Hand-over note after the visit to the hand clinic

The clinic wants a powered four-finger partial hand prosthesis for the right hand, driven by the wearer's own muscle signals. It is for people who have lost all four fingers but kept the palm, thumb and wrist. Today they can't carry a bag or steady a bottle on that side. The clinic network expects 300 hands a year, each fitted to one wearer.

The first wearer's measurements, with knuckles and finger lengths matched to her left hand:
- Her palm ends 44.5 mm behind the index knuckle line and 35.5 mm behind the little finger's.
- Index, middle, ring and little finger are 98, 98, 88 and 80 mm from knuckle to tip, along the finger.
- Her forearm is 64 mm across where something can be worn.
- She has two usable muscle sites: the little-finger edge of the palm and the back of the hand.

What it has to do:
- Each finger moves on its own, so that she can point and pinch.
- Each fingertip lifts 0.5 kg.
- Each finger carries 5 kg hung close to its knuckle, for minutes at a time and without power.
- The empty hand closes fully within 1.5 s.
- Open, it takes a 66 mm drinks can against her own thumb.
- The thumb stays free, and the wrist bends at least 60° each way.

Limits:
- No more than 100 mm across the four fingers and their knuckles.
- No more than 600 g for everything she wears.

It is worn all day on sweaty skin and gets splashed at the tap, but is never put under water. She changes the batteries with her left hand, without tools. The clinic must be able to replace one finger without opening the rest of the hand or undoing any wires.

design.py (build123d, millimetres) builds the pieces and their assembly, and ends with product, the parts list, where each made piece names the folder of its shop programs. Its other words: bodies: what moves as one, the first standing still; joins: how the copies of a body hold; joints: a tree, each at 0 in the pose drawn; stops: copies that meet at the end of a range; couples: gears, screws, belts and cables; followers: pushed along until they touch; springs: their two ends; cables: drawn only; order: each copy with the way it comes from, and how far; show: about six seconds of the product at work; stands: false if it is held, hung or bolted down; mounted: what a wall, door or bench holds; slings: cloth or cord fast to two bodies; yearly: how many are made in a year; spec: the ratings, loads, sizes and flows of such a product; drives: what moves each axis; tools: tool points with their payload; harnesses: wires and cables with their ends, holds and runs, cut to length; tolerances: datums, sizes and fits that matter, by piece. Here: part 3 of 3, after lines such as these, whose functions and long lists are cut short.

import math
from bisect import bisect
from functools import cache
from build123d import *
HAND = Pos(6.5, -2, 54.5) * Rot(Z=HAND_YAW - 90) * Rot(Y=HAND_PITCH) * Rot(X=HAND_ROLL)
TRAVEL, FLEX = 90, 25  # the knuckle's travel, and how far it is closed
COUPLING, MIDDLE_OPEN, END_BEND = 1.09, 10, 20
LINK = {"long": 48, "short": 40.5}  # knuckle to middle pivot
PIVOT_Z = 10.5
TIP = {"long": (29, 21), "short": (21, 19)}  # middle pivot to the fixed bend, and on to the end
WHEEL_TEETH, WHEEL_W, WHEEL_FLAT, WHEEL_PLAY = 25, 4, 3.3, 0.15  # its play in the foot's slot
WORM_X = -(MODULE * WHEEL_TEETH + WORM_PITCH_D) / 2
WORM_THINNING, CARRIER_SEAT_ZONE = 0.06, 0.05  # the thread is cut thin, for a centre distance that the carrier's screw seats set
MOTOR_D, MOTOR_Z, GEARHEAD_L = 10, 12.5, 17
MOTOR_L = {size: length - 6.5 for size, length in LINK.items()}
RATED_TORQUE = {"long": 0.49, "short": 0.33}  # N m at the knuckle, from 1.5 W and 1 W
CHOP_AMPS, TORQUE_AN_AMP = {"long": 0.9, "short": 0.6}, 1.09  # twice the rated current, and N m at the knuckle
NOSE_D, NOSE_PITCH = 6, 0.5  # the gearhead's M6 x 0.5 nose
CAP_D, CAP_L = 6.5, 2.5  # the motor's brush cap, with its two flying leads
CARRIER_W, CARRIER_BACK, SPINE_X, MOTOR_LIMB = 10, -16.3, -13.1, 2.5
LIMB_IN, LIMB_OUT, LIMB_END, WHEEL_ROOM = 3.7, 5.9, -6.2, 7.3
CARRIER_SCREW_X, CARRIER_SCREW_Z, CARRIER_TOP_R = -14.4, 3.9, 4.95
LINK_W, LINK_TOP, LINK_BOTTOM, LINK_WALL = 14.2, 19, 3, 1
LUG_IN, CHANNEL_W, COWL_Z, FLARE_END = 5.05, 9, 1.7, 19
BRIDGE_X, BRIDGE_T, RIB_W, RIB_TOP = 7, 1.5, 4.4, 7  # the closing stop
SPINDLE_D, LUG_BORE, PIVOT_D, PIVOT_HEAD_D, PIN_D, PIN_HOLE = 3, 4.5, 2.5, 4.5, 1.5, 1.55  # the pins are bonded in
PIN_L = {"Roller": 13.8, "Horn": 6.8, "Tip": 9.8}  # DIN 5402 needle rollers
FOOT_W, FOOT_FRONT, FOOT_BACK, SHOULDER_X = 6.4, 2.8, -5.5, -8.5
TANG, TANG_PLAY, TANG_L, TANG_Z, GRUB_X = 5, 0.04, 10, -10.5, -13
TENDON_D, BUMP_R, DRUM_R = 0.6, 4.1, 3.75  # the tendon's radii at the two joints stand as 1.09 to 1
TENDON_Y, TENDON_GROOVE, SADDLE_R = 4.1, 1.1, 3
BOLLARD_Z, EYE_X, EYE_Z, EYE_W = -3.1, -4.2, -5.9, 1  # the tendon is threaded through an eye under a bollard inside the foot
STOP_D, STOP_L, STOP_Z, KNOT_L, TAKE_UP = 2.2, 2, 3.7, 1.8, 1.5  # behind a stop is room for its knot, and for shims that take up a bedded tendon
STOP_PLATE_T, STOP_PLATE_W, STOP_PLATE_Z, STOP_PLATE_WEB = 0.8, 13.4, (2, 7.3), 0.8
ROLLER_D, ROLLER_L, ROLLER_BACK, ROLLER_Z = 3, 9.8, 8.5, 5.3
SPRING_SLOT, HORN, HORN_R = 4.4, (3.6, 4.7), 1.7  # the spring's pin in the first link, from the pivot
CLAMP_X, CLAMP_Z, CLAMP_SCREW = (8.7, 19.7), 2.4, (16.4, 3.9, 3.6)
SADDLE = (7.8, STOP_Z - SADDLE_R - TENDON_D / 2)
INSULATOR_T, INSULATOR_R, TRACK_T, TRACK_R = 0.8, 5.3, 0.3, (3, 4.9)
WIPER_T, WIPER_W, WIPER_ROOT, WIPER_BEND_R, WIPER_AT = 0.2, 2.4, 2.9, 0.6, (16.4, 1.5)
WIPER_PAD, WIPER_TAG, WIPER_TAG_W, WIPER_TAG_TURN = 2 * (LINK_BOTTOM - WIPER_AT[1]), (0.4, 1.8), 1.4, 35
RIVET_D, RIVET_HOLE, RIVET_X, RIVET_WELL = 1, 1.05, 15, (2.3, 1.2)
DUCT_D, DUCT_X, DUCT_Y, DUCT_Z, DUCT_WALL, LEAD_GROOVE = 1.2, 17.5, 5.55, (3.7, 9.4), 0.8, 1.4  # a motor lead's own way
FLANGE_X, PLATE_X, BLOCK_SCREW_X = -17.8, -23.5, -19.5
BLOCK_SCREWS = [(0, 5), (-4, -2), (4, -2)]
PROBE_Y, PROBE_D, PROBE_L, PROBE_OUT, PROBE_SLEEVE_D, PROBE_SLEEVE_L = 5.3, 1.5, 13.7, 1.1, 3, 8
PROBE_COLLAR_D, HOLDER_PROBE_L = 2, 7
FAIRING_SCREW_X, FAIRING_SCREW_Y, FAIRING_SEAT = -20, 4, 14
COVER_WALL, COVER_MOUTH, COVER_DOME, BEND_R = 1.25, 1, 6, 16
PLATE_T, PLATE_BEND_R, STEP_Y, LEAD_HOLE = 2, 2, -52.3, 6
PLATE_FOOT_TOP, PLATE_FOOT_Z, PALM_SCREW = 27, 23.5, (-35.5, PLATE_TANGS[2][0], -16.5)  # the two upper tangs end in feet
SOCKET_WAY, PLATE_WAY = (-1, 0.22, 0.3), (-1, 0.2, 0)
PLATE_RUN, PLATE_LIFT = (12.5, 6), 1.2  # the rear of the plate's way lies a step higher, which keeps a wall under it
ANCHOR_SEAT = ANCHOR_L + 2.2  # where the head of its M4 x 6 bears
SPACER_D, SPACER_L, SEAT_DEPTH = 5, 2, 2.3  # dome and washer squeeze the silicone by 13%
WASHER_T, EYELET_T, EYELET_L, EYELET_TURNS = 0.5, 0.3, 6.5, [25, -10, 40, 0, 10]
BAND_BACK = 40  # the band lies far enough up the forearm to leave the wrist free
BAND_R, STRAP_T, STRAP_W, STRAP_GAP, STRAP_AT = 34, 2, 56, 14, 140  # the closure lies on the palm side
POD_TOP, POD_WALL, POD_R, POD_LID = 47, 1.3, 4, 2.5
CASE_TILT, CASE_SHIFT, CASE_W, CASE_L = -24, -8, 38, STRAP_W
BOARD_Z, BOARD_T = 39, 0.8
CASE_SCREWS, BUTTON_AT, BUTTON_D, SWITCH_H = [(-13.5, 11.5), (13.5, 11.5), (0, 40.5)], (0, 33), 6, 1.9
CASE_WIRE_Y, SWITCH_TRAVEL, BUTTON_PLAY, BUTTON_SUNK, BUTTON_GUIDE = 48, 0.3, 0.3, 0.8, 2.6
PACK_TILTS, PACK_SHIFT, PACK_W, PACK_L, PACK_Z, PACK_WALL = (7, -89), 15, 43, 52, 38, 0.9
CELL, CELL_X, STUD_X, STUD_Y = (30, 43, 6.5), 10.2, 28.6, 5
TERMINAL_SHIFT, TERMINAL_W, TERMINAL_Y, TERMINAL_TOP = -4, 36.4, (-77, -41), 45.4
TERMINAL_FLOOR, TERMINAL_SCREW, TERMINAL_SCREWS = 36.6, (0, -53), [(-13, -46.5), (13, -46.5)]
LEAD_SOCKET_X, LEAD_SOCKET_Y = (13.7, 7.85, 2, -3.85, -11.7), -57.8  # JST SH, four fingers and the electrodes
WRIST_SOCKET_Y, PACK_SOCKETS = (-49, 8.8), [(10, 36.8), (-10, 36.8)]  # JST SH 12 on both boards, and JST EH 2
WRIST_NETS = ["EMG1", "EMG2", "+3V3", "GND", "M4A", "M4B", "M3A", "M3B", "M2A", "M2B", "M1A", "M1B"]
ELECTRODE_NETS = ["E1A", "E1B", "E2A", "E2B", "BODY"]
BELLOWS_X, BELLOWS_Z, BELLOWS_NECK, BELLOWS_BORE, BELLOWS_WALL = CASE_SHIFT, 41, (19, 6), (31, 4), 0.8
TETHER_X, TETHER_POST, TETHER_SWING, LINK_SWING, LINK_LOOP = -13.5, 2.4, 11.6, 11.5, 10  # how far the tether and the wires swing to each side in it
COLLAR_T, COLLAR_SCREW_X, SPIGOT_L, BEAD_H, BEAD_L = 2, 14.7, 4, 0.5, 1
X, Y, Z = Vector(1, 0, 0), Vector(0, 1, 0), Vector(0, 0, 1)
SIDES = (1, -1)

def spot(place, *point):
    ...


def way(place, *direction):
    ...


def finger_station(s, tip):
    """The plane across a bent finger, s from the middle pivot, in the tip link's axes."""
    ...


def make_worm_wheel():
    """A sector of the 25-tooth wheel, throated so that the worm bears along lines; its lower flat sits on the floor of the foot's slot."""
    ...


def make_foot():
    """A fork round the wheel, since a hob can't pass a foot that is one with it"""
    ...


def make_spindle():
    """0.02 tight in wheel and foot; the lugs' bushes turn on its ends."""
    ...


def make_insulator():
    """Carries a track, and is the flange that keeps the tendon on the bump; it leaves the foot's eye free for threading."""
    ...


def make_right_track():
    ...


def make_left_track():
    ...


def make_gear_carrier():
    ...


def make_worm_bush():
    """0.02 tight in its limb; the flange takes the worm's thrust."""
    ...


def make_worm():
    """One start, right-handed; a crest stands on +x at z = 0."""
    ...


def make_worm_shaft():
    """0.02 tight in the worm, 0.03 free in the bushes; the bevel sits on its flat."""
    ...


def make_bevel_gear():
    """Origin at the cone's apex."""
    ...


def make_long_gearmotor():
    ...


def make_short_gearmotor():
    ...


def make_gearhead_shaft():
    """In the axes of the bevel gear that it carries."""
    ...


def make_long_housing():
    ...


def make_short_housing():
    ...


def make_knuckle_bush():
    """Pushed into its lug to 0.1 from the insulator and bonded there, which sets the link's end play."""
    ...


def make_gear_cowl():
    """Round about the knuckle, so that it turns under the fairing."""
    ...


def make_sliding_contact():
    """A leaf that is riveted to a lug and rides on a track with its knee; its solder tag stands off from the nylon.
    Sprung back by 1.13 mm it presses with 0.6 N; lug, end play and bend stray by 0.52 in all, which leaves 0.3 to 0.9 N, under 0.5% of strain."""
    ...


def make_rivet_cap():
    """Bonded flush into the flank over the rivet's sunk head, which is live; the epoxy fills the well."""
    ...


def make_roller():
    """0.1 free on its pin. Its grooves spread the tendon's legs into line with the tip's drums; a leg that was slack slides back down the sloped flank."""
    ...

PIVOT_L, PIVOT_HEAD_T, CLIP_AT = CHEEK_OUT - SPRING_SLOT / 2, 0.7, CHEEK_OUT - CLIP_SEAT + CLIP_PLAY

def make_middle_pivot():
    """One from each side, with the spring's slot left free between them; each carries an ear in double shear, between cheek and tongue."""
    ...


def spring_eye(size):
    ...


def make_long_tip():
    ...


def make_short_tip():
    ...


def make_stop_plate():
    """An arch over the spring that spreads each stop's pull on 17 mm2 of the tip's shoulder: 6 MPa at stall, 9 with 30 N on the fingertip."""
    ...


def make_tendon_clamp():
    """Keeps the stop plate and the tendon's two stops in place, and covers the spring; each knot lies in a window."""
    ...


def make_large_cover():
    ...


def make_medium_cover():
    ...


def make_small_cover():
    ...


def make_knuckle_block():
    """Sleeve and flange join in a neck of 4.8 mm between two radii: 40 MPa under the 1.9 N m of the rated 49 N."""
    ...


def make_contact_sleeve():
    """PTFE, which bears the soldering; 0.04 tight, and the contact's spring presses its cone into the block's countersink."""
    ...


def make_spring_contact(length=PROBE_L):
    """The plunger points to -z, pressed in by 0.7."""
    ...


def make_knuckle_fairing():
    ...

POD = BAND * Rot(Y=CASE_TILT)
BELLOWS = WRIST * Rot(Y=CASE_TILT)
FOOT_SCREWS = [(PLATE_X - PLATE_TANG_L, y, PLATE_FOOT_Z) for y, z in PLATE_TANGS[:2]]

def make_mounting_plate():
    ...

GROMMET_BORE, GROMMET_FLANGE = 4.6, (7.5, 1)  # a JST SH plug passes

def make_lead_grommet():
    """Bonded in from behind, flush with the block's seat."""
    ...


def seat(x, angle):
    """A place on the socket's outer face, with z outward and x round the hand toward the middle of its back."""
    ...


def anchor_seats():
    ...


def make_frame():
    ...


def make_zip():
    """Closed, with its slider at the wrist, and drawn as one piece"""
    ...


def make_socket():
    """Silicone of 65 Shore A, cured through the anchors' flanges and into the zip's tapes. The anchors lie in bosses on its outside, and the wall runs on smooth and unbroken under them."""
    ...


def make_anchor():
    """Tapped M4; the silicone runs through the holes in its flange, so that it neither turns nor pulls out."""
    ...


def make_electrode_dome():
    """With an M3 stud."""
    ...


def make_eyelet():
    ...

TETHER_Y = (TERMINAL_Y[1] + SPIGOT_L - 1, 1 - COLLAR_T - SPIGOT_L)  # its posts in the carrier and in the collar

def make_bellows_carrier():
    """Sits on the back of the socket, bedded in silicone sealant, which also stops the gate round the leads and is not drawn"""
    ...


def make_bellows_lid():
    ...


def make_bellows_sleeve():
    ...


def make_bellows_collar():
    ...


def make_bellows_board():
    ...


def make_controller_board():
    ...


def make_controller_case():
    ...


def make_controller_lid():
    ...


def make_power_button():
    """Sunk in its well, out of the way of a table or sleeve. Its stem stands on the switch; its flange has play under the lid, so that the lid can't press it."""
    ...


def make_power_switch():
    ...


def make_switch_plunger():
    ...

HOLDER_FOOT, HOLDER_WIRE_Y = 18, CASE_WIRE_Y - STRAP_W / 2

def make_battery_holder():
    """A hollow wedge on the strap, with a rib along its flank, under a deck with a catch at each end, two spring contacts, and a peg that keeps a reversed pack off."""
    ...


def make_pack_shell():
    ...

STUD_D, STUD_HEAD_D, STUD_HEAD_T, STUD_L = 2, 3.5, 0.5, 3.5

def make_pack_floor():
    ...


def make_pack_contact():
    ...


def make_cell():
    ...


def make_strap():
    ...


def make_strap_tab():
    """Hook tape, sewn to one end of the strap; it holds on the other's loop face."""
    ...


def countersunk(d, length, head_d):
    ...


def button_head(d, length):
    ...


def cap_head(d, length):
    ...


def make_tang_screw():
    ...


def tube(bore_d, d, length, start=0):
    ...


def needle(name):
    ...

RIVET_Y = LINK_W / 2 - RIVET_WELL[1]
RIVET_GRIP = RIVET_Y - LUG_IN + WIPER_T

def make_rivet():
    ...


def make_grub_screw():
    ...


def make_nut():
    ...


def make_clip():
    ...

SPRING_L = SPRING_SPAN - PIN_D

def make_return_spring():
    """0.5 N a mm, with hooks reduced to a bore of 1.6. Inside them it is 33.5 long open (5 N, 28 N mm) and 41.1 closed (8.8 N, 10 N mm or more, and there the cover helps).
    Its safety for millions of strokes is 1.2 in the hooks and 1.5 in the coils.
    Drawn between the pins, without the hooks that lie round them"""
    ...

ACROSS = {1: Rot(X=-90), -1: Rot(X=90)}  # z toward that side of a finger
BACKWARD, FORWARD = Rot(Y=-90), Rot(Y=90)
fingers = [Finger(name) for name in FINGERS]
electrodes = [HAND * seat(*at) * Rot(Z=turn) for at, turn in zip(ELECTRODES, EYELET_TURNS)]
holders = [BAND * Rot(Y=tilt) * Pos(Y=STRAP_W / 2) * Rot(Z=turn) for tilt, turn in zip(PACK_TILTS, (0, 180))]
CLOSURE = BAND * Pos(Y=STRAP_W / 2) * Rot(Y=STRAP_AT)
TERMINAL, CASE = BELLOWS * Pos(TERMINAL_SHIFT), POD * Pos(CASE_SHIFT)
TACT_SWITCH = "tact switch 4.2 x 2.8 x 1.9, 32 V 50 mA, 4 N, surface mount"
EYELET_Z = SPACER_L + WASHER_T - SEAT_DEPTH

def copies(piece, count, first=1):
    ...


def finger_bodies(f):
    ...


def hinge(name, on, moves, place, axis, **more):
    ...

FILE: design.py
def finger_joints(f):
    link = f"{f.name} link"
    return [hinge(f"{f.name} knuckle", "hand", link, f.base, Y, range=[-FLEX, TRAVEL - FLEX]),
            hinge(f"{f.name} middle joint", link, f"{f.name} tip", f.tip, Y, range=[-COUPLING * FLEX, COUPLING * (TRAVEL - FLEX)]),
            hinge(f"{f.name} worm", link, f"{f.name} worm", f.worm, Z),
            hinge(f"{f.name} gearhead", link, f"{f.name} gearhead", f.link * Pos(Z=MOTOR_Z), X)]


def finger_couples(f):
    return [{"follows": f"{f.name} worm", "drive": f"{f.name} knuckle", "ratio": WHEEL_TEETH, "between": [f.one("Worm"), f.one("Worm wheel")]},
            {"follows": f"{f.name} gearhead", "drive": f"{f.name} worm", "ratio": 1, "between": f.all("Bevel gear")[::-1]},
            {"follows": f"{f.name} middle joint", "drive": f"{f.name} knuckle", "ratio": COUPLING, "cable": True}]

def tendon(f, side):
    """One leg of the pre-stretched aramid cord: from the foot's eye over its bump and the roller, round the tip's drum and saddle and through the stop plate; 45 to 100 N at stall.
    A figure-of-eight knot, set with cyanoacrylate, backs the crimped stop, and is drawn straight"""
    lift = TENDON_D / 2
    bight, near, far = WHEEL_W / 2 + lift, side * (WHEEL_W + FOOT_W) / 4, side * TENDON_Y
    link, tip = f"{f.name} link", f"{f.name} tip"
    marks = [("hand", f.base * Pos(EYE_X, 0, BOLLARD_Z - bight) * Rot(Z=side * 90)),
             ("hand", f.base * Pos(EYE_X, side * bight, BOLLARD_Z) * Rot(Y=-90)),
             *[("hand", f.base * Rot(Y=angle) * Pos(0, near, BUMP_R + lift)) for angle in (-90, -50, -10)],
             (link, f.link * Pos(1, near, BUMP_R + lift + 0.1)),
             (link, f.link * Pos(f.length - ROLLER_BACK, far, ROLLER_Z + ROLLER_D / 2 + lift)),
             (link, f.link * Pos(f.length - ROLLER_BACK / 2, far, PIVOT_Z - DRUM_R)),
             (tip, f.tip * Rot(Y=-60) * Pos(0, far, -DRUM_R - lift)),
             (tip, f.tip * Pos(SADDLE[0], far, SADDLE[1]) * Rot(Y=-65) * Pos(Z=SADDLE_R + lift)),
             (tip, f.tip * Pos(SADDLE[0], far, STOP_Z)),
             (tip, f.tip * Pos(CLAMP_X[0] + STOP_PLATE_T + STOP_L + KNOT_L, far, STOP_Z))]
    return {"d": TENDON_D, "finish": "yellow aramid cord", "through": [[body, place.position, way(place, 1, 0, 0)] for body, place in marks]}


def put(names, place, direction, travel):
    return {"put": [names] if isinstance(names, str) else names, "from": way(place, *direction), "travel": travel}


def led(name, place, *moves):
    return {"put": [name], "path": [spot(place, *move) - place.position for move in moves]}


def finger_order(f):
    bushes, bevels, screws = f.all("Worm bush"), f.all("Bevel gear"), f.all("Carrier screw", 4)
    return [
        {"group": f"{f.name} drive", "steps": [
            {"put": [f.one("Gear carrier")]},
            *[led(bush, f.link, (0, 0, -side * 2.6), (0, 12, 0)) for bush, side in zip(bushes, SIDES)],
            put(f.one("Worm"), f.link, Y, 12), put(f.one("Worm shaft"), f.link, Z, 26), put(bevels[0], f.link, Z, 14), put(bevels[1], f.link, Z, 14),
            put([f.motor, f.output], f.link, X, 12)]},
        {"group": f"{f.name} foot", "steps": [
            {"put": [f.one("Foot")]}, put(f.one("Worm wheel"), f.base, Z, 12),
            *[put(name, f.base, side * Y, 6) for name, side in zip(f.all("Insulator") + [f.one("Left track"), f.one("Right track")], 2 * SIDES)]]},
        {"group": f"{f.name} fingertip", "steps": [
            {"put": [f.core]}, put(f.one("Tip pin"), f.tip, Y, 16), put(f.one("Return spring"), f.spring, -Z, 32)]},
        {"group": f"{f.name} finger", "steps": [
            {"put": [f.housing]}, put(f.all("Sliding contact"), f.link, -Z, 12),
            *[put(name, f.link, side * Y, 6) for name, side in zip(f.all("Contact rivet") + f.all("Rivet cap"), 2 * SIDES)],
            put(f"@{f.name} drive", f.link, -X, 62),
            *[put(name, f.link, side * Y, 8) for name, side in zip(screws[:2], SIDES)],
            put(f.one("Roller"), f.link, -Z, 10), put(f.one("Roller pin"), f.link, Y, 16), put(f.one("Horn pin"), f.link, Y, 12),
            led(f"@{f.name} foot", f.link, (1.3, 0, 0), (0, 0, -20)), put(f.one("Spindle"), f.link, Y, 18),
            *[put(name, f.link, side * Y, 8) for name, side in zip(f.all("Knuckle bush"), SIDES)],
            put(f.one("Gear cowl"), f.link, -X, 20), *[put(name, f.link, side * Y, 8) for name, side in zip(screws[2:], SIDES)],
            put(f"@{f.name} fingertip", f.tip, X, 16), *[put(name, f.link, side * Y, 8) for name, side in zip(f.all("Middle pivot"), SIDES)], put(f.all("Pivot clip"), f.link, Z, 12),
            put(f.one("Stop plate"), f.tip, Z, 8), put(f.all("Tendon stop"), f.tip, Z, 8), put(f.one("Tendon clamp"), f.tip, Z, 8), put(f.all("Clamp screw"), f.tip, Z, 10)]},
        {"group": f"{f.name} block", "steps": [
            {"put": [f.one("Knuckle block")]}, put(f.all("Contact sleeve"), f.base, X, 10), put(f.all("Spring contact"), f.base, X, 12)]},
    ]


def hand_order():
    shell_seats = [HAND * place for place in anchor_seats()]
    return [
        *[step for f in fingers for step in finger_order(f)],
        {"group": "socket", "steps": [
            {"put": ["Zip-1", *copies("Anchor", 5)]}, {"put": ["Socket-1"], "in_place": "poured"},
            *[put(name, place, -Z, 8) for name, place in zip(copies("Electrode dome", 5), electrodes)],
            *[put(f"{piece}-{k + 1}", place, Z, 8) for k, place in enumerate(electrodes) for piece in ("Electrode spacer", "Electrode washer", "Eyelet", "Electrode nut")]]},
        *[step for k, place in enumerate(holders) for step in (
            {"group": f"pack {k + 1}", "steps": [
                {"put": [f"Pack floor-{k + 1}"]}, put(copies("Pack contact", 2, 2 * k + 1), place, -Z, 6), put(f"Cell-{k + 1}", place, Z, 10), put(f"Pack shell-{k + 1}", place, Z, 12)]},
            {"group": f"holder {k + 1}", "steps": [{"put": [f"Battery holder-{k + 1}"]}, put(copies("Holder contact", 2, 2 * k + 1), place, Z, 12)]})],
        {"group": "controller", "steps": [{"put": ["Controller board-1"]}, put(["Power switch-1", "Switch plunger-1"], POD, Z, 5)]},
        {"group": "wristband", "steps": [
            {"put": ["Controller case-1"]}, put(copies("Lid insert", 3), POD, Z, 12), put(copies("Collar insert", 2), POD, -Y, 8),
            put("Strap-1", POD, -Z, 20), put("Strap tab-1", CLOSURE, Z, 12), *[put(f"@holder {k + 1}", place, Z, 25) for k, place in enumerate(holders)],
            put("@controller", POD, Z, 12), put("Bellows collar-1", POD, -Y, 8), put(copies("Collar screw", 2), POD, -Y, 10), put("Bellows sleeve-1", POD, -Y, 8)]},
        {"group": "plate", "steps": [{"put": ["Mounting plate-1"]}, put(copies("Lead grommet", len(fingers)), HAND, -X, 20)]},
        {"put": ["Frame-1"]},
        led("@plate", HAND, Vector(PLATE_WAY) * PLATE_RUN[0], Z * PLATE_LIFT, Vector(PLATE_WAY) * PLATE_RUN[1], (0, 1.5, 6 - PLATE_LIFT), (-1.4, 5, 2.5), (-12, 5, 3.5), (-35, 0, 9)),
        put(copies("Tang screw", 2), HAND, -X, 14), put("Palm screw-1", HAND, -Z, 12),
        *[step for f in fingers for step in (put(f"@{f.name} block", f.base, X, 25), put(f.all("Block screw", 3), f.base, X, 20))],
        *[step for f in fingers for step in (put(f"@{f.name} finger", f.base, X, 30), put(f.one("Grub screw"), f.base, -Z, 8),
                                             put(f.one("Knuckle fairing"), f.base, Z, 45), put(f.all("Fairing screw"), f.base, Z, 20))],
        led("@socket", HAND, Vector(SOCKET_WAY) * 15, (-45, 9, 6.5)),
        *[put(name, place, Z, 12) for name, place in zip(copies("Socket screw", 4), shell_seats)],
        put("Bellows carrier-1", POD, Z, 20), put("Socket screw-5", POD, Z, 14), put(copies("Lid insert", 2, 4), POD, Z, 12), put("Bellows board-1", POD, Z, 12),
        put("@wristband", POD, Y, 20),
        put("Bellows lid-1", POD, Z, 10), put(copies("Lid screw", 2, 4), POD, Z, 14),
        put("Power button-1", POD, Z, 10), put("Controller lid-1", POD, Z, 12), put(copies("Lid screw", 3), POD, Z, 14),
        *[put(f"@pack {k + 1}", place, Z, 14) for k, place in enumerate(holders)],
        *[put(f.cover, f.tip, X, 90) for f in fingers],
    ]


def made(piece, material, finish, **more):
    return {piece: {"folder": piece.lower().replace(" ", "_"), "material": material, "finish": finish, **more}}


def thread(d, pitch, start, end, male=True):
    return {"male": male, "d": d, "pitch": pitch, "from": start, "to": end}


def gearmotor_entries(size, watts, grams):
    name = f"DC gear motor 10 mm, 4.5 V {watts} W, with 64:1 metal planetary gearbox"
    return {f"{size} gearmotor": {"bought": name, "material": "steel", "finish": "steel", "grams": grams, "threads": [thread(NOSE_D, NOSE_PITCH, [0, 0, MOTOR_Z], [-MOTOR_LIMB, 0, MOTOR_Z])]},
            f"{size} gearmotor shaft": {"bought": name, "material": "steel", "finish": "steel", "grams": 0.3}}


def grip(*angles):
    """The knuckles' angles from open, index first."""
    return {f"{f.name} knuckle": angle - FLEX for f, angle in zip(fingers, angles)}


# ---------------------------------------------------------------- wiring: all of it

MOTOR_AMPS, PACK_AMPS = 0.5, 2.6
MOTOR_LEAD_L, PROBE_LEAD_L = {"long": 35, "short": 27}, 8
NOSE_LEAD_L, BACK_LEAD_L = [65, 55, 70, 90], [60, 58, 55, 54]
ELECTRODE_LEAD_L, ELECTRODE_PAIR_L, ELECTRODE_TRUNK_L, WRIST_LEAD_L = [22, 15, 17, 7.5, 39], [42, 8.6], 18.5, (7, 133, 10)
CELL_LEAD_L, HOLDER_LEAD_L, HOLDER_TRUNK_L, HOLDER_TAIL_L = 14, [39, 31], 20, [19, 28]
POLES = [(1, "A", "red"), (-1, "B", "black")]


def end(copy, by, place, at, out):
    return {"on": copy, "by": by, "at": spot(place, *at), "out": way(place, *out)}


def plug(board, reference, **more):
    return {"board": f"{board} board-1", "ref": reference, **more}


def over_socket(x, angle, height=2):
    return spot(HAND * seat(x, angle), 0, 0, height)


def into_carrier(k):
    """Under the carrier's front wall, and up to socket k of its board."""
    x = LEAD_SOCKET_X[k]
    return [spot(TERMINAL, 0.8 * x, TERMINAL_Y[0] - 1, 34.6 - 0.22 * x - 0.009 * x * x), spot(TERMINAL, x, LEAD_SOCKET_Y - 9, BOARD_Z + 1.8)]


def motor_leads(f):
    """Fed down their ducts before the drive slides in, and soldered to the tags; silicone coats each joint and stops the duct's mouth."""
    ends, runs, wires = {}, [], []
    cap, tag = MOTOR_L[f.link_size] - 0.8, LUG_IN - (DUCT_X - WIPER_AT[0] - WIPER_TAG[0]) * math.tan(math.radians(WIPER_TAG_TURN)) + 0.35
    for (side, pole, colour), contact in zip(POLES, f.all("Sliding contact")):
        ends[f"motor{pole}"] = end(f.motor, "lead", f.link, (cap, side * CAP_D / 2, MOTOR_Z), side * Y)
        ends[f"leaf{pole}"] = end(contact, "solder", f.link, (DUCT_X, side * tag, WIPER_AT[1]), (0, side * 0.22, 1))
        groove = [spot(f.link, x, side * DUCT_Y, z) for x, z in ((cap - 2, MOTOR_Z), (DUCT_X + 2.5, MOTOR_Z), (DUCT_X, DUCT_Z[1]))]
        runs.append([f"motor{pole}", MOTOR_LEAD_L[f.link_size], *groove, f"leaf{pole}"])
        wires.append([f"M{f.number}{pole}", f"motor{pole}.1", f"leaf{pole}.1", f"AWG32 PTFE {colour}", MOTOR_AMPS])
    return {"name": f"{f.name.title()} motor leads", "after": f"@{f.name} drive", "ends": ends, "runs": runs, "wires": wires}


def finger_lead(f):
    """Soldered to the two contacts while the block is loose; then through the plate, up the frame's nose and over the socket's back, which is folded in to tape it."""
    k = f.number - 1
    ends = {pole: end(contact, "solder", f.base, (SHOULDER_X - PROBE_L + 0.7, side * (PROBE_Y - PROBE_D / 2), TANG_Z), -side * Y) for (side, pole, colour), contact in zip(POLES, f.all("Spring contact"))}
    ends["plug"] = plug("Bellows", f"J{f.number}", after="Bellows board-1", keyed="numbered sleeve")
    nose = [spot(f.base, PLATE_X - 7, 1.5 * (k - 1), TANG_Z + 4), *[spot(HAND, -37, -46, -2)] * (f.name == "little"), spot(HAND, -33, -15 - 4 * k, 6), spot(HAND, -37, -14.5 - 2.5 * k, 26)]
    taped, onward = (over_socket(x, angle + 4.8 * k, 1.6) for x, angle in ((-48, 74), (-51, 72.5)))
    return {"name": f"{f.name.title()} lead", "after": f.all("Spring contact")[-1], "ends": ends,
            "holds": {"fork": {"at": spot(f.base, PLATE_X - PLATE_T - GROMMET_FLANGE[1], 0, TANG_Z), "along": way(f.base, -1, 0, 0)},
                      "tape": {"by": "tape", "on": "Socket-1", "at": taped, "along": onward - taped, "after": "@socket"}},
            "runs": [*([pole, PROBE_LEAD_L, "fork"] for side, pole, colour in POLES),
                     {"via": ["fork", NOSE_LEAD_L[k], *nose, "tape", BACK_LEAD_L[k], over_socket(-68, 68 + 6 * k, 2.2), *into_carrier(k), "plug"], "cover": "twisted"}],
            "wires": [[f"M{f.number}{pole}", f"{pole}.1", f"plug.{pin}", f"AWG30 PTFE {colour}", MOTOR_AMPS] for pin, (side, pole, colour) in enumerate(POLES, 1)]}


def electrode_leads():
    """A screened pair to each site, its screen grounded at the board alone; all lie on the little finger's side of the motor leads."""
    def along(start, stop):
        return {"at": over_socket(*start, 1.5), "along": over_socket(*stop, 1.5) - over_socket(*start, 1.5)}

    colours = dict(zip(ELECTRODE_NETS, ["white", "grey", "yellow", "orange", "green"]))
    ends = {net: end(f"Eyelet-{k + 1}", "solder", place, (EYELET_L - 1, 0, EYELET_Z + EYELET_T + 0.3), X) for k, (net, place) in enumerate(zip(ELECTRODE_NETS, electrodes))}
    ends |= {"E1": {"by": "strip", **along((-62.5, 152), (-62, 155))}, "E2": {"by": "strip", **along((-71, 101), (-68, 102))}, "plug": plug("Bellows", "J5", after="Bellows board-1")}
    return {"name": "Electrode leads", "after": "Electrode nut-5", "ends": ends,
            "holds": {"tape": {"by": "tape", "on": "Socket-1", **along((-79, 98), (-82, 97))}},
            "runs": [*([net, length, net[:2]] for net, length in zip(ELECTRODE_NETS[:4], ELECTRODE_LEAD_L)),
                     ["E1", ELECTRODE_PAIR_L[0], *(over_socket(*at, 1.3) for at in ((-67, 136), (-70.5, 122), (-71.5, 110))), "tape"], ["E2", ELECTRODE_PAIR_L[1], "tape"],
                     ["BODY", ELECTRODE_LEAD_L[4], over_socket(-73, 130, 1), over_socket(-73, 110, 1), "tape"], ["tape", ELECTRODE_TRUNK_L, into_carrier(4)[1], "plug"]],
            "cables": [{"kind": "2xAWG32 screened cable", "d": 1.5, "from": "plug", "to": site,
                        "cores": [*([site + pole, str(2 * k + pin), str(pin), colours[site + pole], 0.001] for pin, pole in enumerate("AB", 1)), ["GND", "6", "3", "screen", 0.001]]}
                       for k, site in enumerate(("E1", "E2"))],
            "wires": [*([net, f"{net}.1", f"{net[:2]}.{k % 2 + 1}", f"AWG32 PTFE {colours[net]}", 0.001] for k, net in enumerate(ELECTRODE_NETS[:4])),
                      ["BODY", "BODY.1", "plug.5", f"AWG32 PTFE {colours['BODY']}", 0.001]]}


def waves(front, rear, swing, z):
    """Four loops from side to side in the bellows, as places with x along the way."""
    step = (rear - front) / 9
    marks = [(-swing, 90), (0, 5), (swing, 90), (0, 175), (-swing, 90), (0, 5), (swing, 90)]
    return [BELLOWS * Pos(BELLOWS_X + x, front + (k + 1.5) * step, z) * Rot(Z=heading) for k, (x, heading) in enumerate(marks)]


def tether():
    """Aramid cord, tied round a post in each spigot. It has 56 mm to give, 78 degrees of flexion, and so takes a pull before wires or cuffs do."""
    z, front, rear = BELLOWS_Z - 1.6, TETHER_Y[0] + TETHER_POST / 2, BAND_BACK + TETHER_Y[1] - TETHER_POST / 2
    first, last = (BELLOWS * Pos(TETHER_X, y, z) * Rot(Z=90) for y in (front, rear))
    return {"d": TENDON_D, "finish": "yellow aramid cord", "through": [["hand", place.position, way(place, *X)] for place in (first, *waves(front, rear, TETHER_SWING, z), last)]}


def wrist_link():
    """Fine-stranded wires, bedded in soft silicone in both spigots. They are dressed into four loops between them, with 62 mm to give: 6 more than the tether."""
    ways, front, rear = len(WRIST_NETS), TERMINAL_Y[1] + SPIGOT_L, BAND_BACK - COLLAR_T - SPIGOT_L
    loops = [spot(place, side * LINK_LOOP / 2, 0, 0) for place in waves(front, rear, LINK_SWING, BELLOWS_Z + 0.3)[::2] for side in (-1, 1)]
    return {"name": "Wrist link", "after": "@wristband", "ends": {"hand": plug("Bellows", "J6", keyed="by length"), "band": plug("Controller", "J1", keyed="by length", fitted_in_place=True)},
            "holds": {name: {"by": "glue", "on": copy, "at": spot(BELLOWS, x, y, BELLOWS_Z + 0.3), "along": way(BELLOWS, *Y)}
                      for name, copy, x, y in (("front", "Bellows carrier-1", TERMINAL_SHIFT, front), ("rear", "Bellows collar-1", CASE_SHIFT, rear))},
            "runs": [["hand", WRIST_LEAD_L[0], "front"], {"via": ["front", WRIST_LEAD_L[1], *loops, "rear"], "dressed": True}, ["rear", WRIST_LEAD_L[2], "band"]],
            "wires": [[net, f"hand.{ways - k}", f"band.{k + 1}", "AWG30 flex black", MOTOR_AMPS if net[0] == "M" else 0.01] for k, net in enumerate(WRIST_NETS)]}


def pack_leads(k):
    """The cell's leads inside a pack, and the holder's lead to the controller; the two packs stand in series."""
    place, rear, nets = holders[k], SIDES[k], ["BAT", "MID", "GND"][k:k + 2]
    pack, holder = {"ends": {}, "runs": [], "wires": []}, {"ends": {"plug": plug("Controller", f"J{k + 2}", after="@controller", keyed="by length")}, "runs": [], "wires": []}
    for pin, (net, (side, pole, colour)) in enumerate(zip(nets, POLES), 1):
        size = f"AWG24 PTFE {colour}"
        pack["ends"][f"cell{pole}"] = end(f"Cell-{k + 1}", "lead", place, (CELL_X + CELL[0] / 2, side * 17, PACK_Z + 5), X)
        pack["ends"][pole] = end(f"Pack contact-{2 * k + pin}", "solder", place, (STUD_X, side * STUD_Y, PACK_Z + STUD_L + 0.4), side * Y)
        pack["runs"].append([f"cell{pole}", CELL_LEAD_L, pole])
        pack["wires"].append([net, f"cell{pole}.1", f"{pole}.1", size, PACK_AMPS])
        holder["ends"][pole] = end(f"Holder contact-{2 * k + pin}", "solder", place, (STUD_X, side * STUD_Y, PACK_Z - PROBE_OUT - HOLDER_PROBE_L), -Z)
        holder["runs"].append({"via": [pole, HOLDER_LEAD_L[side == rear], spot(place, STUD_X - 2, side * STUD_Y + 5 * rear, 25), spot(place, 20, 17 * rear, 30), "fork"], "cover": "shrink"})
        holder["wires"].append([net, f"{pole}.1", f"plug.{pin}", size, PACK_AMPS])
    fork, wall, case = (place * Rot(Y=angle) * Pos(0, rear * HOLDER_WIRE_Y, BAND_R + 1.4) for angle in (18, 0, -14))
    holder["holds"] = {name: {"at": mark.position, "along": way(mark, -1, 0, 0)} for name, mark in (("fork", fork), ("case", case))}
    holder["runs"] += [{"via": ["fork", HOLDER_TRUNK_L, wall.position, "case"], "cover": "shrink"}, ["case", HOLDER_TAIL_L[k], spot(CASE, PACK_SOCKETS[k][0], CASE_WIRE_Y + 3, BOARD_Z), "plug"]]
    return [{"name": f"Cell leads {k + 1}", "after": f"Cell-{k + 1}", **pack}, {"name": f"Holder lead {k + 1}", "after": f"@holder {k + 1}", **holder}]


if __name__ == "__main__":
    wheel, foot, spindle, insulator, left_track, right_track = make_worm_wheel(), make_foot(), make_spindle(), make_insulator(), make_left_track(), make_right_track()
    carrier, bush, worm, worm_shaft, bevel, output = make_gear_carrier(), make_worm_bush(), make_worm(), make_worm_shaft(), make_bevel_gear(), make_gearhead_shaft()
    long_housing, long_motor, cowl, wiper, roller = make_long_housing(), make_long_gearmotor(), make_gear_cowl(), make_sliding_contact(), make_roller()
    long_tip, short_tip, large_cover, pivot, clamp, spring = make_long_tip(), make_short_tip(), make_large_cover(), make_middle_pivot(), make_tendon_clamp(), make_return_spring()
    block, sleeve, probe, fairing = make_knuckle_block(), make_contact_sleeve(), make_spring_contact(), make_knuckle_fairing()
    anchor, dome, eyelet, nut, clip, grub = make_anchor(), make_electrode_dome(), make_eyelet(), make_nut(), make_clip(), make_grub_screw()
    holder, pack_shell, pack_floor, stud, cell = make_battery_holder(), make_pack_shell(), make_pack_floor(), make_pack_contact(), make_cell()
    carrier_screw, clamp_screw, block_screw, fairing_screw = countersunk(1.6, 5, 3), countersunk(1.6, 6, 3), countersunk(2, 6, 4.48), cap_head(2, 5)
    lug_bush, tendon_stop, grommet, rivet, holder_probe = make_knuckle_bush(), tube(TENDON_D + 0.1, STOP_D, STOP_L), make_lead_grommet(), make_rivet(), make_spring_contact(HOLDER_PROBE_L)
    rivet_cap, stop_plate, socket_screw, lid_screw, lid_insert = make_rivet_cap(), make_stop_plate(), button_head(4, 6), countersunk(2, 10, 4.48), tube(2, 3, 3, -3)
    assembly = Compound(children=[
        HAND * make_frame(),  # Frame-1
        HAND * make_mounting_plate(),  # Mounting plate-1
        *[HAND * Pos(at) * BACKWARD * make_tang_screw() for at in FOOT_SCREWS],  # Tang screw
        HAND * Pos(PALM_SCREW) * Rot(X=180) * countersunk(2.5, 5, 5.6),  # Palm screw-1
        *[f.base * Pos(PLATE_X - PLATE_T, 0, TANG_Z) * FORWARD * grommet for f in fingers],  # Lead grommet
        *[f.base * block for f in fingers],  # Knuckle block
        *[f.base * Pos(BLOCK_SCREW_X - 0.05, y, z) * FORWARD * block_screw for f in fingers for y, z in BLOCK_SCREWS],  # Block screw
        *[f.base * Pos(SHOULDER_X, side * PROBE_Y, TANG_Z) * BACKWARD * sleeve for f in fingers for side in SIDES],  # Contact sleeve
        *[f.base * Pos(SHOULDER_X, side * PROBE_Y, TANG_Z) * BACKWARD * probe for f in fingers for side in SIDES],  # Spring contact
        *[f.base * Pos(GRUB_X, 0, TANG_Z - TANG / 2 + TANG_PLAY - 4) * Rot(X=180) * grub for f in fingers],  # Grub screw
        *[f.base * fairing for f in fingers],  # Knuckle fairing
        *[f.base * Pos(FAIRING_SCREW_X, side * FAIRING_SCREW_Y, FAIRING_SEAT) * fairing_screw for f in fingers for side in SIDES],  # Fairing screw
        *[f.base * foot for f in fingers],  # Foot
        *[f.base * ACROSS[-1] * wheel for f in fingers],  # Worm wheel
        *[f.base * ACROSS[1] * spindle for f in fingers],  # Spindle
        *[f.link * Pos(Y=side * LINK_W / 2) * ACROSS[-side] * lug_bush for f in fingers for side in SIDES],  # Knuckle bush
        *[f.base * Pos(Y=y) * ACROSS[-1] * insulator for f in fingers for y in (FOOT_W / 2 + INSULATOR_T, -FOOT_W / 2)],  # Insulator
        *[f.base * Pos(Y=FOOT_W / 2 + INSULATOR_T) * ACROSS[-1] * left_track for f in fingers],  # Left track
        *[f.base * Pos(Y=-FOOT_W / 2 - INSULATOR_T) * ACROSS[-1] * right_track for f in fingers],  # Right track
        *[f.link * long_housing for f in fingers if f.link_size == "long"],  # Long housing
        *[f.link * make_short_housing() for f in fingers if f.link_size == "short"],  # Short housing
        *[f.link * long_motor for f in fingers if f.link_size == "long"],  # Long gearmotor
        *[f.link * make_short_gearmotor() for f in fingers if f.link_size == "short"],  # Short gearmotor
        *[f.shaft * output for f in fingers if f.link_size == "long"],  # Long gearmotor shaft
        *[f.shaft * output for f in fingers if f.link_size == "short"],  # Short gearmotor shaft
        *[f.link * carrier for f in fingers],  # Gear carrier
        *[f.link * Pos(WORM_X) * Rot(X=turn) * Pos(Z=LIMB_IN) * bush for f in fingers for turn in (0, 180)],  # Worm bush
        *[f.worm * worm for f in fingers],  # Worm
        *[f.worm * worm_shaft for f in fingers],  # Worm shaft
        *[place * bevel for f in fingers for place in (f.worm * Pos(Z=MOTOR_Z), f.shaft)],  # Bevel gear
        *[f.link * cowl for f in fingers],  # Gear cowl
        *[f.link * Pos(CARRIER_SCREW_X, side * LINK_W / 2, -up * CARRIER_SCREW_Z) * ACROSS[side] * carrier_screw for f in fingers for up in SIDES for side in SIDES],  # Carrier screw
        *[f.link * Plane((WIPER_AT[0], side * LUG_IN, WIPER_AT[1]), x_dir=-X, z_dir=-side * Y).location * wiper for f in fingers for side in SIDES],  # Sliding contact
        *[f.link * Pos(RIVET_X, side * RIVET_Y, WIPER_AT[1]) * ACROSS[side] * rivet for f in fingers for side in SIDES],  # Contact rivet
        *[f.link * Pos(RIVET_X, side * LINK_W / 2, WIPER_AT[1]) * ACROSS[-side] * rivet_cap for f in fingers for side in SIDES],  # Rivet cap
        *[f.link * Pos(f.length - ROLLER_BACK, 0, ROLLER_Z) * ACROSS[1] * roller for f in fingers],  # Roller
        *[f.link * Pos(f.length - ROLLER_BACK, 0, ROLLER_Z) * ACROSS[1] * needle("Roller") for f in fingers],  # Roller pin
        *[f.link * Pos(f.length + HORN[0], 0, PIVOT_Z + HORN[1]) * ACROSS[1] * needle("Horn") for f in fingers],  # Horn pin
        *[f.tip * long_tip for f in fingers if f.tip_size == "long"],  # Long tip
        *[f.tip * short_tip for f in fingers if f.tip_size == "short"],  # Short tip
        *[place * pivot for f in fingers for place in f.pivots],  # Middle pivot
        *[place * Pos(Z=CLIP_AT) * clip for f in fingers for place in f.pivots],  # Pivot clip
        *[f.tip * Pos(spring_eye(f.tip_size)) * ACROSS[1] * needle("Tip") for f in fingers],  # Tip pin
        *[f.spring * spring for f in fingers],  # Return spring
        *[f.tip * clamp for f in fingers],  # Tendon clamp
        *[f.tip * Plane.YZ.offset(CLAMP_X[0]).location * stop_plate for f in fingers],  # Stop plate
        *[f.tip * Pos(CLAMP_X[0] + STOP_PLATE_T, side * TENDON_Y, STOP_Z) * FORWARD * tendon_stop for f in fingers for side in SIDES],  # Tendon stop
        *[f.tip * Pos(CLAMP_SCREW[0], side * CLAMP_SCREW[1], CLAMP_SCREW[2]) * clamp_screw for f in fingers for side in SIDES],  # Clamp screw
        *[f.tip * large_cover for f in fingers[:2]],  # Large cover
        fingers[2].tip * make_medium_cover(),  # Medium cover-1
        fingers[3].tip * make_small_cover(),  # Small cover-1
        HAND * make_socket(),  # Socket-1
        HAND * make_zip(),  # Zip-1
        *[HAND * place * anchor for place in anchor_seats()],  # Anchor
        *[HAND * place * Pos(Z=ANCHOR_SEAT) * socket_screw for place in anchor_seats()],  # Socket screw
        *[place * Pos(Z=-SEAT_DEPTH) * dome for place in electrodes],  # Electrode dome
        *[place * Pos(Z=-SEAT_DEPTH) * tube(3.2, SPACER_D, SPACER_L) for place in electrodes],  # Electrode spacer
        *[place * Pos(Z=EYELET_Z) * eyelet for place in electrodes],  # Eyelet
        *[place * Pos(Z=EYELET_Z - WASHER_T) * tube(3.2, 7, WASHER_T) for place in electrodes],  # Electrode washer
        *[place * Pos(Z=EYELET_Z + EYELET_T) * nut for place in electrodes],  # Electrode nut
        BELLOWS * make_bellows_carrier(),  # Bellows carrier-1
        BELLOWS * make_bellows_lid(),  # Bellows lid-1
        TERMINAL * Pos(Z=BOARD_Z) * make_bellows_board(),  # Bellows board-1
        BELLOWS * make_bellows_sleeve(),  # Bellows sleeve-1
        POD * make_bellows_collar(),  # Bellows collar-1
        *[POD * Pos(BELLOWS_X + side * COLLAR_SCREW_X, -COLLAR_T, BELLOWS_Z) * ACROSS[-1] * button_head(2.5, 6) for side in SIDES],  # Collar screw
        *[POD * Pos(BELLOWS_X + side * COLLAR_SCREW_X, 0, BELLOWS_Z) * ACROSS[-1] * tube(2.5, 3.5, 4, -4) for side in SIDES],  # Collar insert
        POD * make_controller_case(),  # Controller case-1
        POD * make_controller_lid(),  # Controller lid-1
        CASE * Pos(Z=BOARD_Z) * make_controller_board(),  # Controller board-1
        CASE * Pos(*BUTTON_AT, BOARD_Z + BOARD_T) * make_power_switch(),  # Power switch-1
        CASE * Pos(*BUTTON_AT, BOARD_Z + BOARD_T) * make_switch_plunger(),  # Switch plunger-1
        CASE * Pos(*BUTTON_AT, POD_TOP) * make_power_button(),  # Power button-1
        *[CASE * Pos(x, y, POD_TOP) * lid_screw for x, y in CASE_SCREWS],  # Lid screw
        *[TERMINAL * Pos(x, y, TERMINAL_TOP) * lid_screw for x, y in TERMINAL_SCREWS],  # Lid screw
        *[CASE * Pos(x, y, BOARD_Z) * lid_insert for x, y in CASE_SCREWS],  # Lid insert
        *[TERMINAL * Pos(x, y, BOARD_Z) * lid_insert for x, y in TERMINAL_SCREWS],  # Lid insert
        CLOSURE * Rot(Y=180) * make_strap(),  # Strap-1
        CLOSURE * make_strap_tab(),  # Strap tab-1
        *[place * holder for place in holders],  # Battery holder
        *[place * Pos(STUD_X, side * STUD_Y, PACK_Z - PROBE_OUT) * Rot(X=180) * holder_probe for place in holders for side in SIDES],  # Holder contact
        *[place * pack_shell for place in holders],  # Pack shell
        *[place * pack_floor for place in holders],  # Pack floor
        *[place * Pos(STUD_X, side * STUD_Y, PACK_Z) * stud for place in holders for side in SIDES],  # Pack contact
        *[place * Pos(CELL_X, 0, PACK_Z + PACK_WALL) * cell for place in holders],  # Cell
    ])

product = {
    "name": "Powered four-finger partial hand prosthesis",
    "yearly": 300,
    "pieces": {
        **made("Frame", "PA12", "#1c1c1e gloss paint"),
        **made("Mounting plate", "stainless steel 304", "stainless steel"),
        **made("Lead grommet", "PA12", "black plastic"),
        **made("Knuckle block", "aluminium 6061-T6", "#1c1c1e anodised"),
        **made("Contact sleeve", "PTFE", "white plastic"),
        **made("Knuckle fairing", "PA12", "#141416 gloss paint"),
        **made("Foot", "aluminium 7075-T6", "#1c1c1e anodised"),
        **made("Worm wheel", "phosphor bronze", "bronze"),
        **made("Spindle", "stainless steel 420", "stainless steel"),
        **made("Knuckle bush", "phosphor bronze", "bronze"),
        **made("Insulator", "PET", "black plastic"),
        **made("Left track", "phosphor bronze", "gold"),
        **made("Right track", "phosphor bronze", "gold"),
        **made("Long housing", "PA12", "#303032 plastic"),
        **made("Short housing", "PA12", "#303032 plastic"),
        **made("Gear carrier", "aluminium 7075-T6", "#1c1c1e anodised"),
        **made("Worm bush", "phosphor bronze", "bronze"),
        **made("Worm", "alloy steel 42CrMo4", "steel"),
        **made("Worm shaft", "alloy steel 42CrMo4", "steel"),
        **made("Bevel gear", "alloy steel 42CrMo4", "steel"),
        **made("Gear cowl", "PA12", "#303032 plastic"),
        **made("Sliding contact", "phosphor bronze", "gold", flexible=True),
        **made("Rivet cap", "PET", "#303032 plastic"),
        **made("Roller", "stainless steel 303", "stainless steel"),
        **made("Long tip", "PA12", "#303032 plastic"),
        **made("Short tip", "PA12", "#303032 plastic"),
        **made("Middle pivot", "stainless steel 303", "stainless steel"),
        **made("Return spring", "spring steel", "steel"),
        **made("Stop plate", "stainless steel 304", "stainless steel"),
        **made("Tendon clamp", "PA12", "#303032 plastic"),
        **made("Large cover", "silicone", "#2b2b2c matt rubber"),
        **made("Medium cover", "silicone", "#2b2b2c matt rubber"),
        **made("Small cover", "silicone", "#2b2b2c matt rubber"),
        **made("Socket", "silicone", "#28292c matt rubber"),
        **made("Anchor", "stainless steel 316", "stainless steel"),
        **made("Electrode dome", "stainless steel 316", "stainless steel"),
        **made("Bellows carrier", "PA12", "black plastic"),
        **made("Bellows lid", "PA12", "black plastic"),
        **made("Bellows board", "FR4", "green"),
        **made("Bellows sleeve", "rubber EPDM", "black rubber"),
        **made("Bellows collar", "PA12", "black plastic"),
        **made("Controller case", "PA12", "black plastic"),
        **made("Controller lid", "PA12", "black plastic"),
        **made("Controller board", "FR4", "green"),
        **made("Power button", "PA12", "dark grey plastic"),
        **made("Strap", "fabric", "black fabric"),
        **made("Strap tab", "fabric", "black fabric"),
        **made("Battery holder", "PA12", "black plastic"),
        **made("Pack shell", "PA12", "#989c9c plastic"),
        **made("Pack floor", "PA12", "#989c9c plastic"),
        **made("Pack contact", "brass C360", "gold"),
        **gearmotor_entries("Long", 1.5, 17.7),
        **gearmotor_entries("Short", 1, 15),
        "Spring contact": {"bought": "spring-loaded contact pin 1.5 x 15.5, 3 A, gilt, solder tail", "material": "brass", "finish": "gold", "grams": 0.2},
        "Holder contact": {"bought": "spring-loaded contact pin 1.5 x 8.8, 5 A, gilt, solder tail", "material": "brass", "finish": "gold", "grams": 0.1},

        "Contact rivet": {"bought": f"RIVET {RIVET_D}x{RIVET_GRIP:g}", "material": "brass", "finish": "brass"},
        "Cell": {"bought": "lithium polymer pouch cell 653043, 3.7 V 800 mAh, 10C, with protection board that cuts off at 5 A and, by its own thermistor, at 60 C", "material": "foil pouch, lithium polymer", "finish": "silver foil", "grams": 17},
        "Power switch": {"bought": TACT_SWITCH, "material": "steel", "finish": "steel", "grams": 0.1},
        "Switch plunger": {"bought": TACT_SWITCH, "material": "PA6", "finish": "black plastic", "grams": 0.01},
        "Tendon stop": {"bought": "crimp stop sleeve 0.7 x 2.2 x 2, tinned copper", "material": "copper", "finish": "tin"},
        "Eyelet": {"bought": "solder tag M3", "material": "brass", "finish": "tin"},
        "Electrode spacer": {"bought": "nylon spacer 3.2 x 5 x 2", "material": "PA6", "finish": "white plastic"},
        "Electrode washer": {"bought": "DIN137 M3", "finish": "stainless steel"},
        "Electrode nut": {"bought": "ISO4035 M3", "finish": "stainless steel"},
        "Block screw": {"bought": "ISO10642 M2x6", "finish": "stainless steel"},
        "Grub screw": {"bought": "ISO4026 M3x4", "finish": "stainless steel"},
        "Fairing screw": {"bought": "ISO4762 M2x5", "finish": "blackened steel"},
        "Carrier screw": {"bought": "countersunk six-lobe screw M1.6 x 5, A2", "material": "stainless steel", "finish": "stainless steel", "threads": [thread(1.6, 0.35, [0, 0, -0.7], [0, 0, -5])]},
        "Clamp screw": {"bought": "countersunk thread-forming screw for plastics 1.6 x 6, A2", "material": "stainless steel", "finish": "stainless steel", "threads": [thread(1.6, -0.64, [0, 0, -0.7], [0, 0, -6])]},
        **{f"{name} pin": {"bought": f"needle roller DIN 5402 1.5 x {length}, stainless", "material": "stainless steel", "finish": "stainless steel"} for name, length in PIN_L.items()},
        "Zip": {"bought": "coil zip no. 3, closed end, cut to 45 mm, with locking slider", "material": "polyester fabric", "finish": "black fabric", "grams": 1.2},
        "Tang screw": {"bought": "TAPPING 2.9x9.5", "finish": "stainless steel"},
        "Palm screw": {"bought": "ISO10642 M2.5x5", "finish": "blackened steel"},
        "Pivot clip": {"bought": "DIN6799 1.9"},
        "Socket screw": {"bought": "ISO7380 M4x6", "finish": "blackened steel"},
        "Collar screw": {"bought": "ISO7380 M2.5x6", "finish": "blackened steel"},
        "Lid screw": {"bought": "ISO10642 M2x10", "finish": "blackened steel"},
        "Collar insert": {"bought": "INSERT M2.5x4"},
        "Lid insert": {"bought": "INSERT M2x3"},
    },
    "tolerances": {f"{size.title()} housing": {"datums": [[BRIDGE_X, LINK_W / 2, 0], [LUG_BORE / 2, LUG_IN + 1, 0]],
                                               "features": [{"at": [CARRIER_SCREW_X, side * (LUG_IN + 1), -CARRIER_SCREW_Z], "position": CARRIER_SEAT_ZONE} for side in SIDES]} for size in LINK},
    "bodies": {"hand": ["Frame-1"], **{name: members for f in fingers for name, members in finger_bodies(f).items()}, "button": ["Power button-1"], "plunger": ["Switch plunger-1"]},
    "joins": [  # gearhead noses and all screws in metal go in with medium thread locker; gears and bushes are greased
        *[join for f in fingers for join in (
            [f.one("Spindle"), f.one("Foot"), "press"], [f.one("Spindle"), f.one("Worm wheel"), "press"], [f.one("Worm shaft"), f.one("Worm"), "press"],
            [f.one("Roller pin"), f.housing, "glue"], [f.one("Horn pin"), f.housing, "glue"], [f.one("Tip pin"), f.core, "glue"], [f.one("Stop plate"), f.core, "glue"],
            *[[name, f.one("Gear carrier"), "press"] for name in f.all("Worm bush")],
            *[[name, shaft, "glue"] for name, shaft in zip(f.all("Bevel gear"), (f.one("Worm shaft"), f.output))],
            *[[name, f.one("Foot"), "glue"] for name in f.all("Insulator")],
            *[[f.one(strip), name, "glue"] for strip, name in zip(("Left track", "Right track"), f.all("Insulator"))],
            *[[name, f.housing, "glue"] for name in f.all("Knuckle bush") + f.all("Rivet cap")],
            *[[name, f.one("Knuckle block"), "press"] for name in f.all("Contact sleeve")],
            *[[*pair, "press"] for pair in zip(f.all("Spring contact"), f.all("Contact sleeve"))])],
        *[[name, "Mounting plate-1", "glue"] for name in copies("Lead grommet", len(fingers))],
        *[["Socket-1", name, "overmould"] for name in ["Zip-1", *copies("Anchor", 5)]],
        ["Mounting plate-1", "Frame-1", "glue"], ["Power switch-1", "Controller board-1", "solder"],
        ["Bellows sleeve-1", "Bellows carrier-1", "glue"], ["Bellows sleeve-1", "Bellows collar-1", "glue"],
        # The inserts are knurled, and melted in
        *[[name, "Controller case-1", "press"] for name in copies("Lid insert", 3) + copies("Collar insert", 2)],
        *[[name, "Bellows carrier-1", "press"] for name in copies("Lid insert", 2, 4)],
        ["Controller case-1", "Strap-1", "glue"], ["Strap tab-1", "Strap-1", "sew"],  # sewn at one end only, hook and loop at the other
        *[join for k in (1, 2) for join in (
            [f"Battery holder-{k}", "Strap-1", "glue"], [f"Pack shell-{k}", f"Battery holder-{k}", "snap"],
            [f"Pack shell-{k}", f"Pack floor-{k}", "glue"], [f"Cell-{k}", f"Pack floor-{k}", "glue"],
            *[[name, f"Pack floor-{k}", "glue"] for name in copies("Pack contact", 2, 2 * k - 1)],
            *[[name, f"Battery holder-{k}", "glue"] for name in copies("Holder contact", 2, 2 * k - 1)])],
    ],
    "joints": [*[joint for f in fingers for joint in finger_joints(f)],
               *[{"name": f"power {body}", "type": "slide", "on": "hand", "moves": body, "at": spot(CASE, *BUTTON_AT, POD_TOP), "axis": way(CASE, 0, 0, -1), "range": [start, SWITCH_TRAVEL]}
                 for body, start in (("button", -BUTTON_PLAY), ("plunger", 0))]],
    "followers": [{"joint": "power plunger", "between": ["Switch plunger-1", "Power button-1"], "toward": -1}],
    "stops": [*[{"joint": f"{f.name} middle joint", "at": -COUPLING * FLEX, "between": [f.core, f.housing]} for f in fingers],
              {"joint": "power button", "at": -BUTTON_PLAY, "between": ["Power button-1", "Controller lid-1"]},
              {"joint": "power button", "at": SWITCH_TRAVEL, "between": ["Power button-1", "Power switch-1"]}],
    "couples": [couple for f in fingers for couple in finger_couples(f)],
    "slings": [[f.cover, f"{f.name} link", f"{f.name} tip"] for f in fingers],
    "springs": [{"copy": f.one("Return spring"), "from": [f"{f.name} link", spot(f.spring, 0, 0, 0)], "to": [f"{f.name} tip", spot(f.spring, 0, 0, SPRING_L)]} for f in fingers],
    # Peak: 0.9 A (little finger 0.6) x 3.4 mN m an ampere x 64 x 25, at 73% in the gearhead, 92% in the bevels and 30% in the worm; 20,000 rpm at 7.4 V close a finger in 1.2 s.
    # Lifting the payload asks more than the rated torque for that second; the worm then holds it without current.
    "drives": [{"joint": f"{f.name} knuckle", "by": [f.motor, f.output], "rated": RATED_TORQUE[f.link_size], "peak": round(TORQUE_AN_AMP * CHOP_AMPS[f.link_size], 2), "speed": 75} for f in fingers],
    "tools": [{"on": f.core, "at": spot(f.tip * finger_station(sum(TIP[f.tip_size]) - COVER_DOME, f.tip_size), 0, 0, 0), "payload_kg": 0.5} for f in fingers],
    # VM, 7.4 V, 2.6 A without end and 3.4 A at its peak: two cells in series, by the holder leads to J2 and J3, then a 3 A slow fuse and a push-button controller, which cuts all drives without the processor.
    # Four stalled motors draw at most the sum of their bridges' limits, 3.33 A (4 A if all four chop 20% high), for the 0.3 s until they are shut off: the packs cut off at 5 A, and the fuse bears 6 A for a second.
    # +3V3, 30 mA: a regulator on VM, for the ATmega328P, motion sensor, radio and, by the wrist link, the two muscle-signal amplifiers, of gain 2,200.
    # Each motor: half a DRV8833 that chops at its peak current and is shut off at stall, by the wrist link, its finger lead, spring contacts, tracks and sliding contacts. No brake or encoder.
    # Electrodes: two screened pairs and a ground, by the electrode leads to J5 of the bellows board.
    "harnesses": [*map(motor_leads, fingers), *map(finger_lead, fingers), electrode_leads(), wrist_link(), *pack_leads(0), *pack_leads(1)],
    "cables": [*(tendon(f, side) for f in fingers for side in SIDES), tether()],
    # By hand, springs are hooked on, tendons threaded, crimped to length with the finger open and knotted, the tether tied before the cuffs are glued, and covers stretched over the joints
    "order": hand_order(),
    "show": [{"move": grip(0, 0, 0, 0), "seconds": 0.5}, {"move": grip(90, 90, 90, 90), "seconds": 1.2}, {"move": grip(0, 90, 90, 90), "seconds": 1.2},
             {"move": grip(0, 0, 0, 0), "seconds": 1.2}, {"move": grip(55, 55, 0, 0), "seconds": 0.8}, {"move": grip(45, 45, 45, 45), "seconds": 0.7},
             {"move": grip(FLEX, FLEX, FLEX, FLEX), "seconds": 0.5}],
    "stands": False,
    "mounted": ["Socket-1", "Strap-1"],  # worn on the hand and forearm
    "spec": {"grams": 500,  # estimated: four fingers of 50 g, and the wearer's own frame and socket
             "volts": 7.4,
             "work": [{"drive": f"{f.name} knuckle", "by": "motor", "out": f"{f.name} middle joint", "travel": COUPLING * TRAVEL} for f in fingers],
             "loads": [{"on": f.housing, "newtons": 49, "way": way(f.link, *Z), "at": spot(f.link, FLARE_END, 0, LINK_BOTTOM)} for f in fingers]},  # 5 kg near each knuckle
}
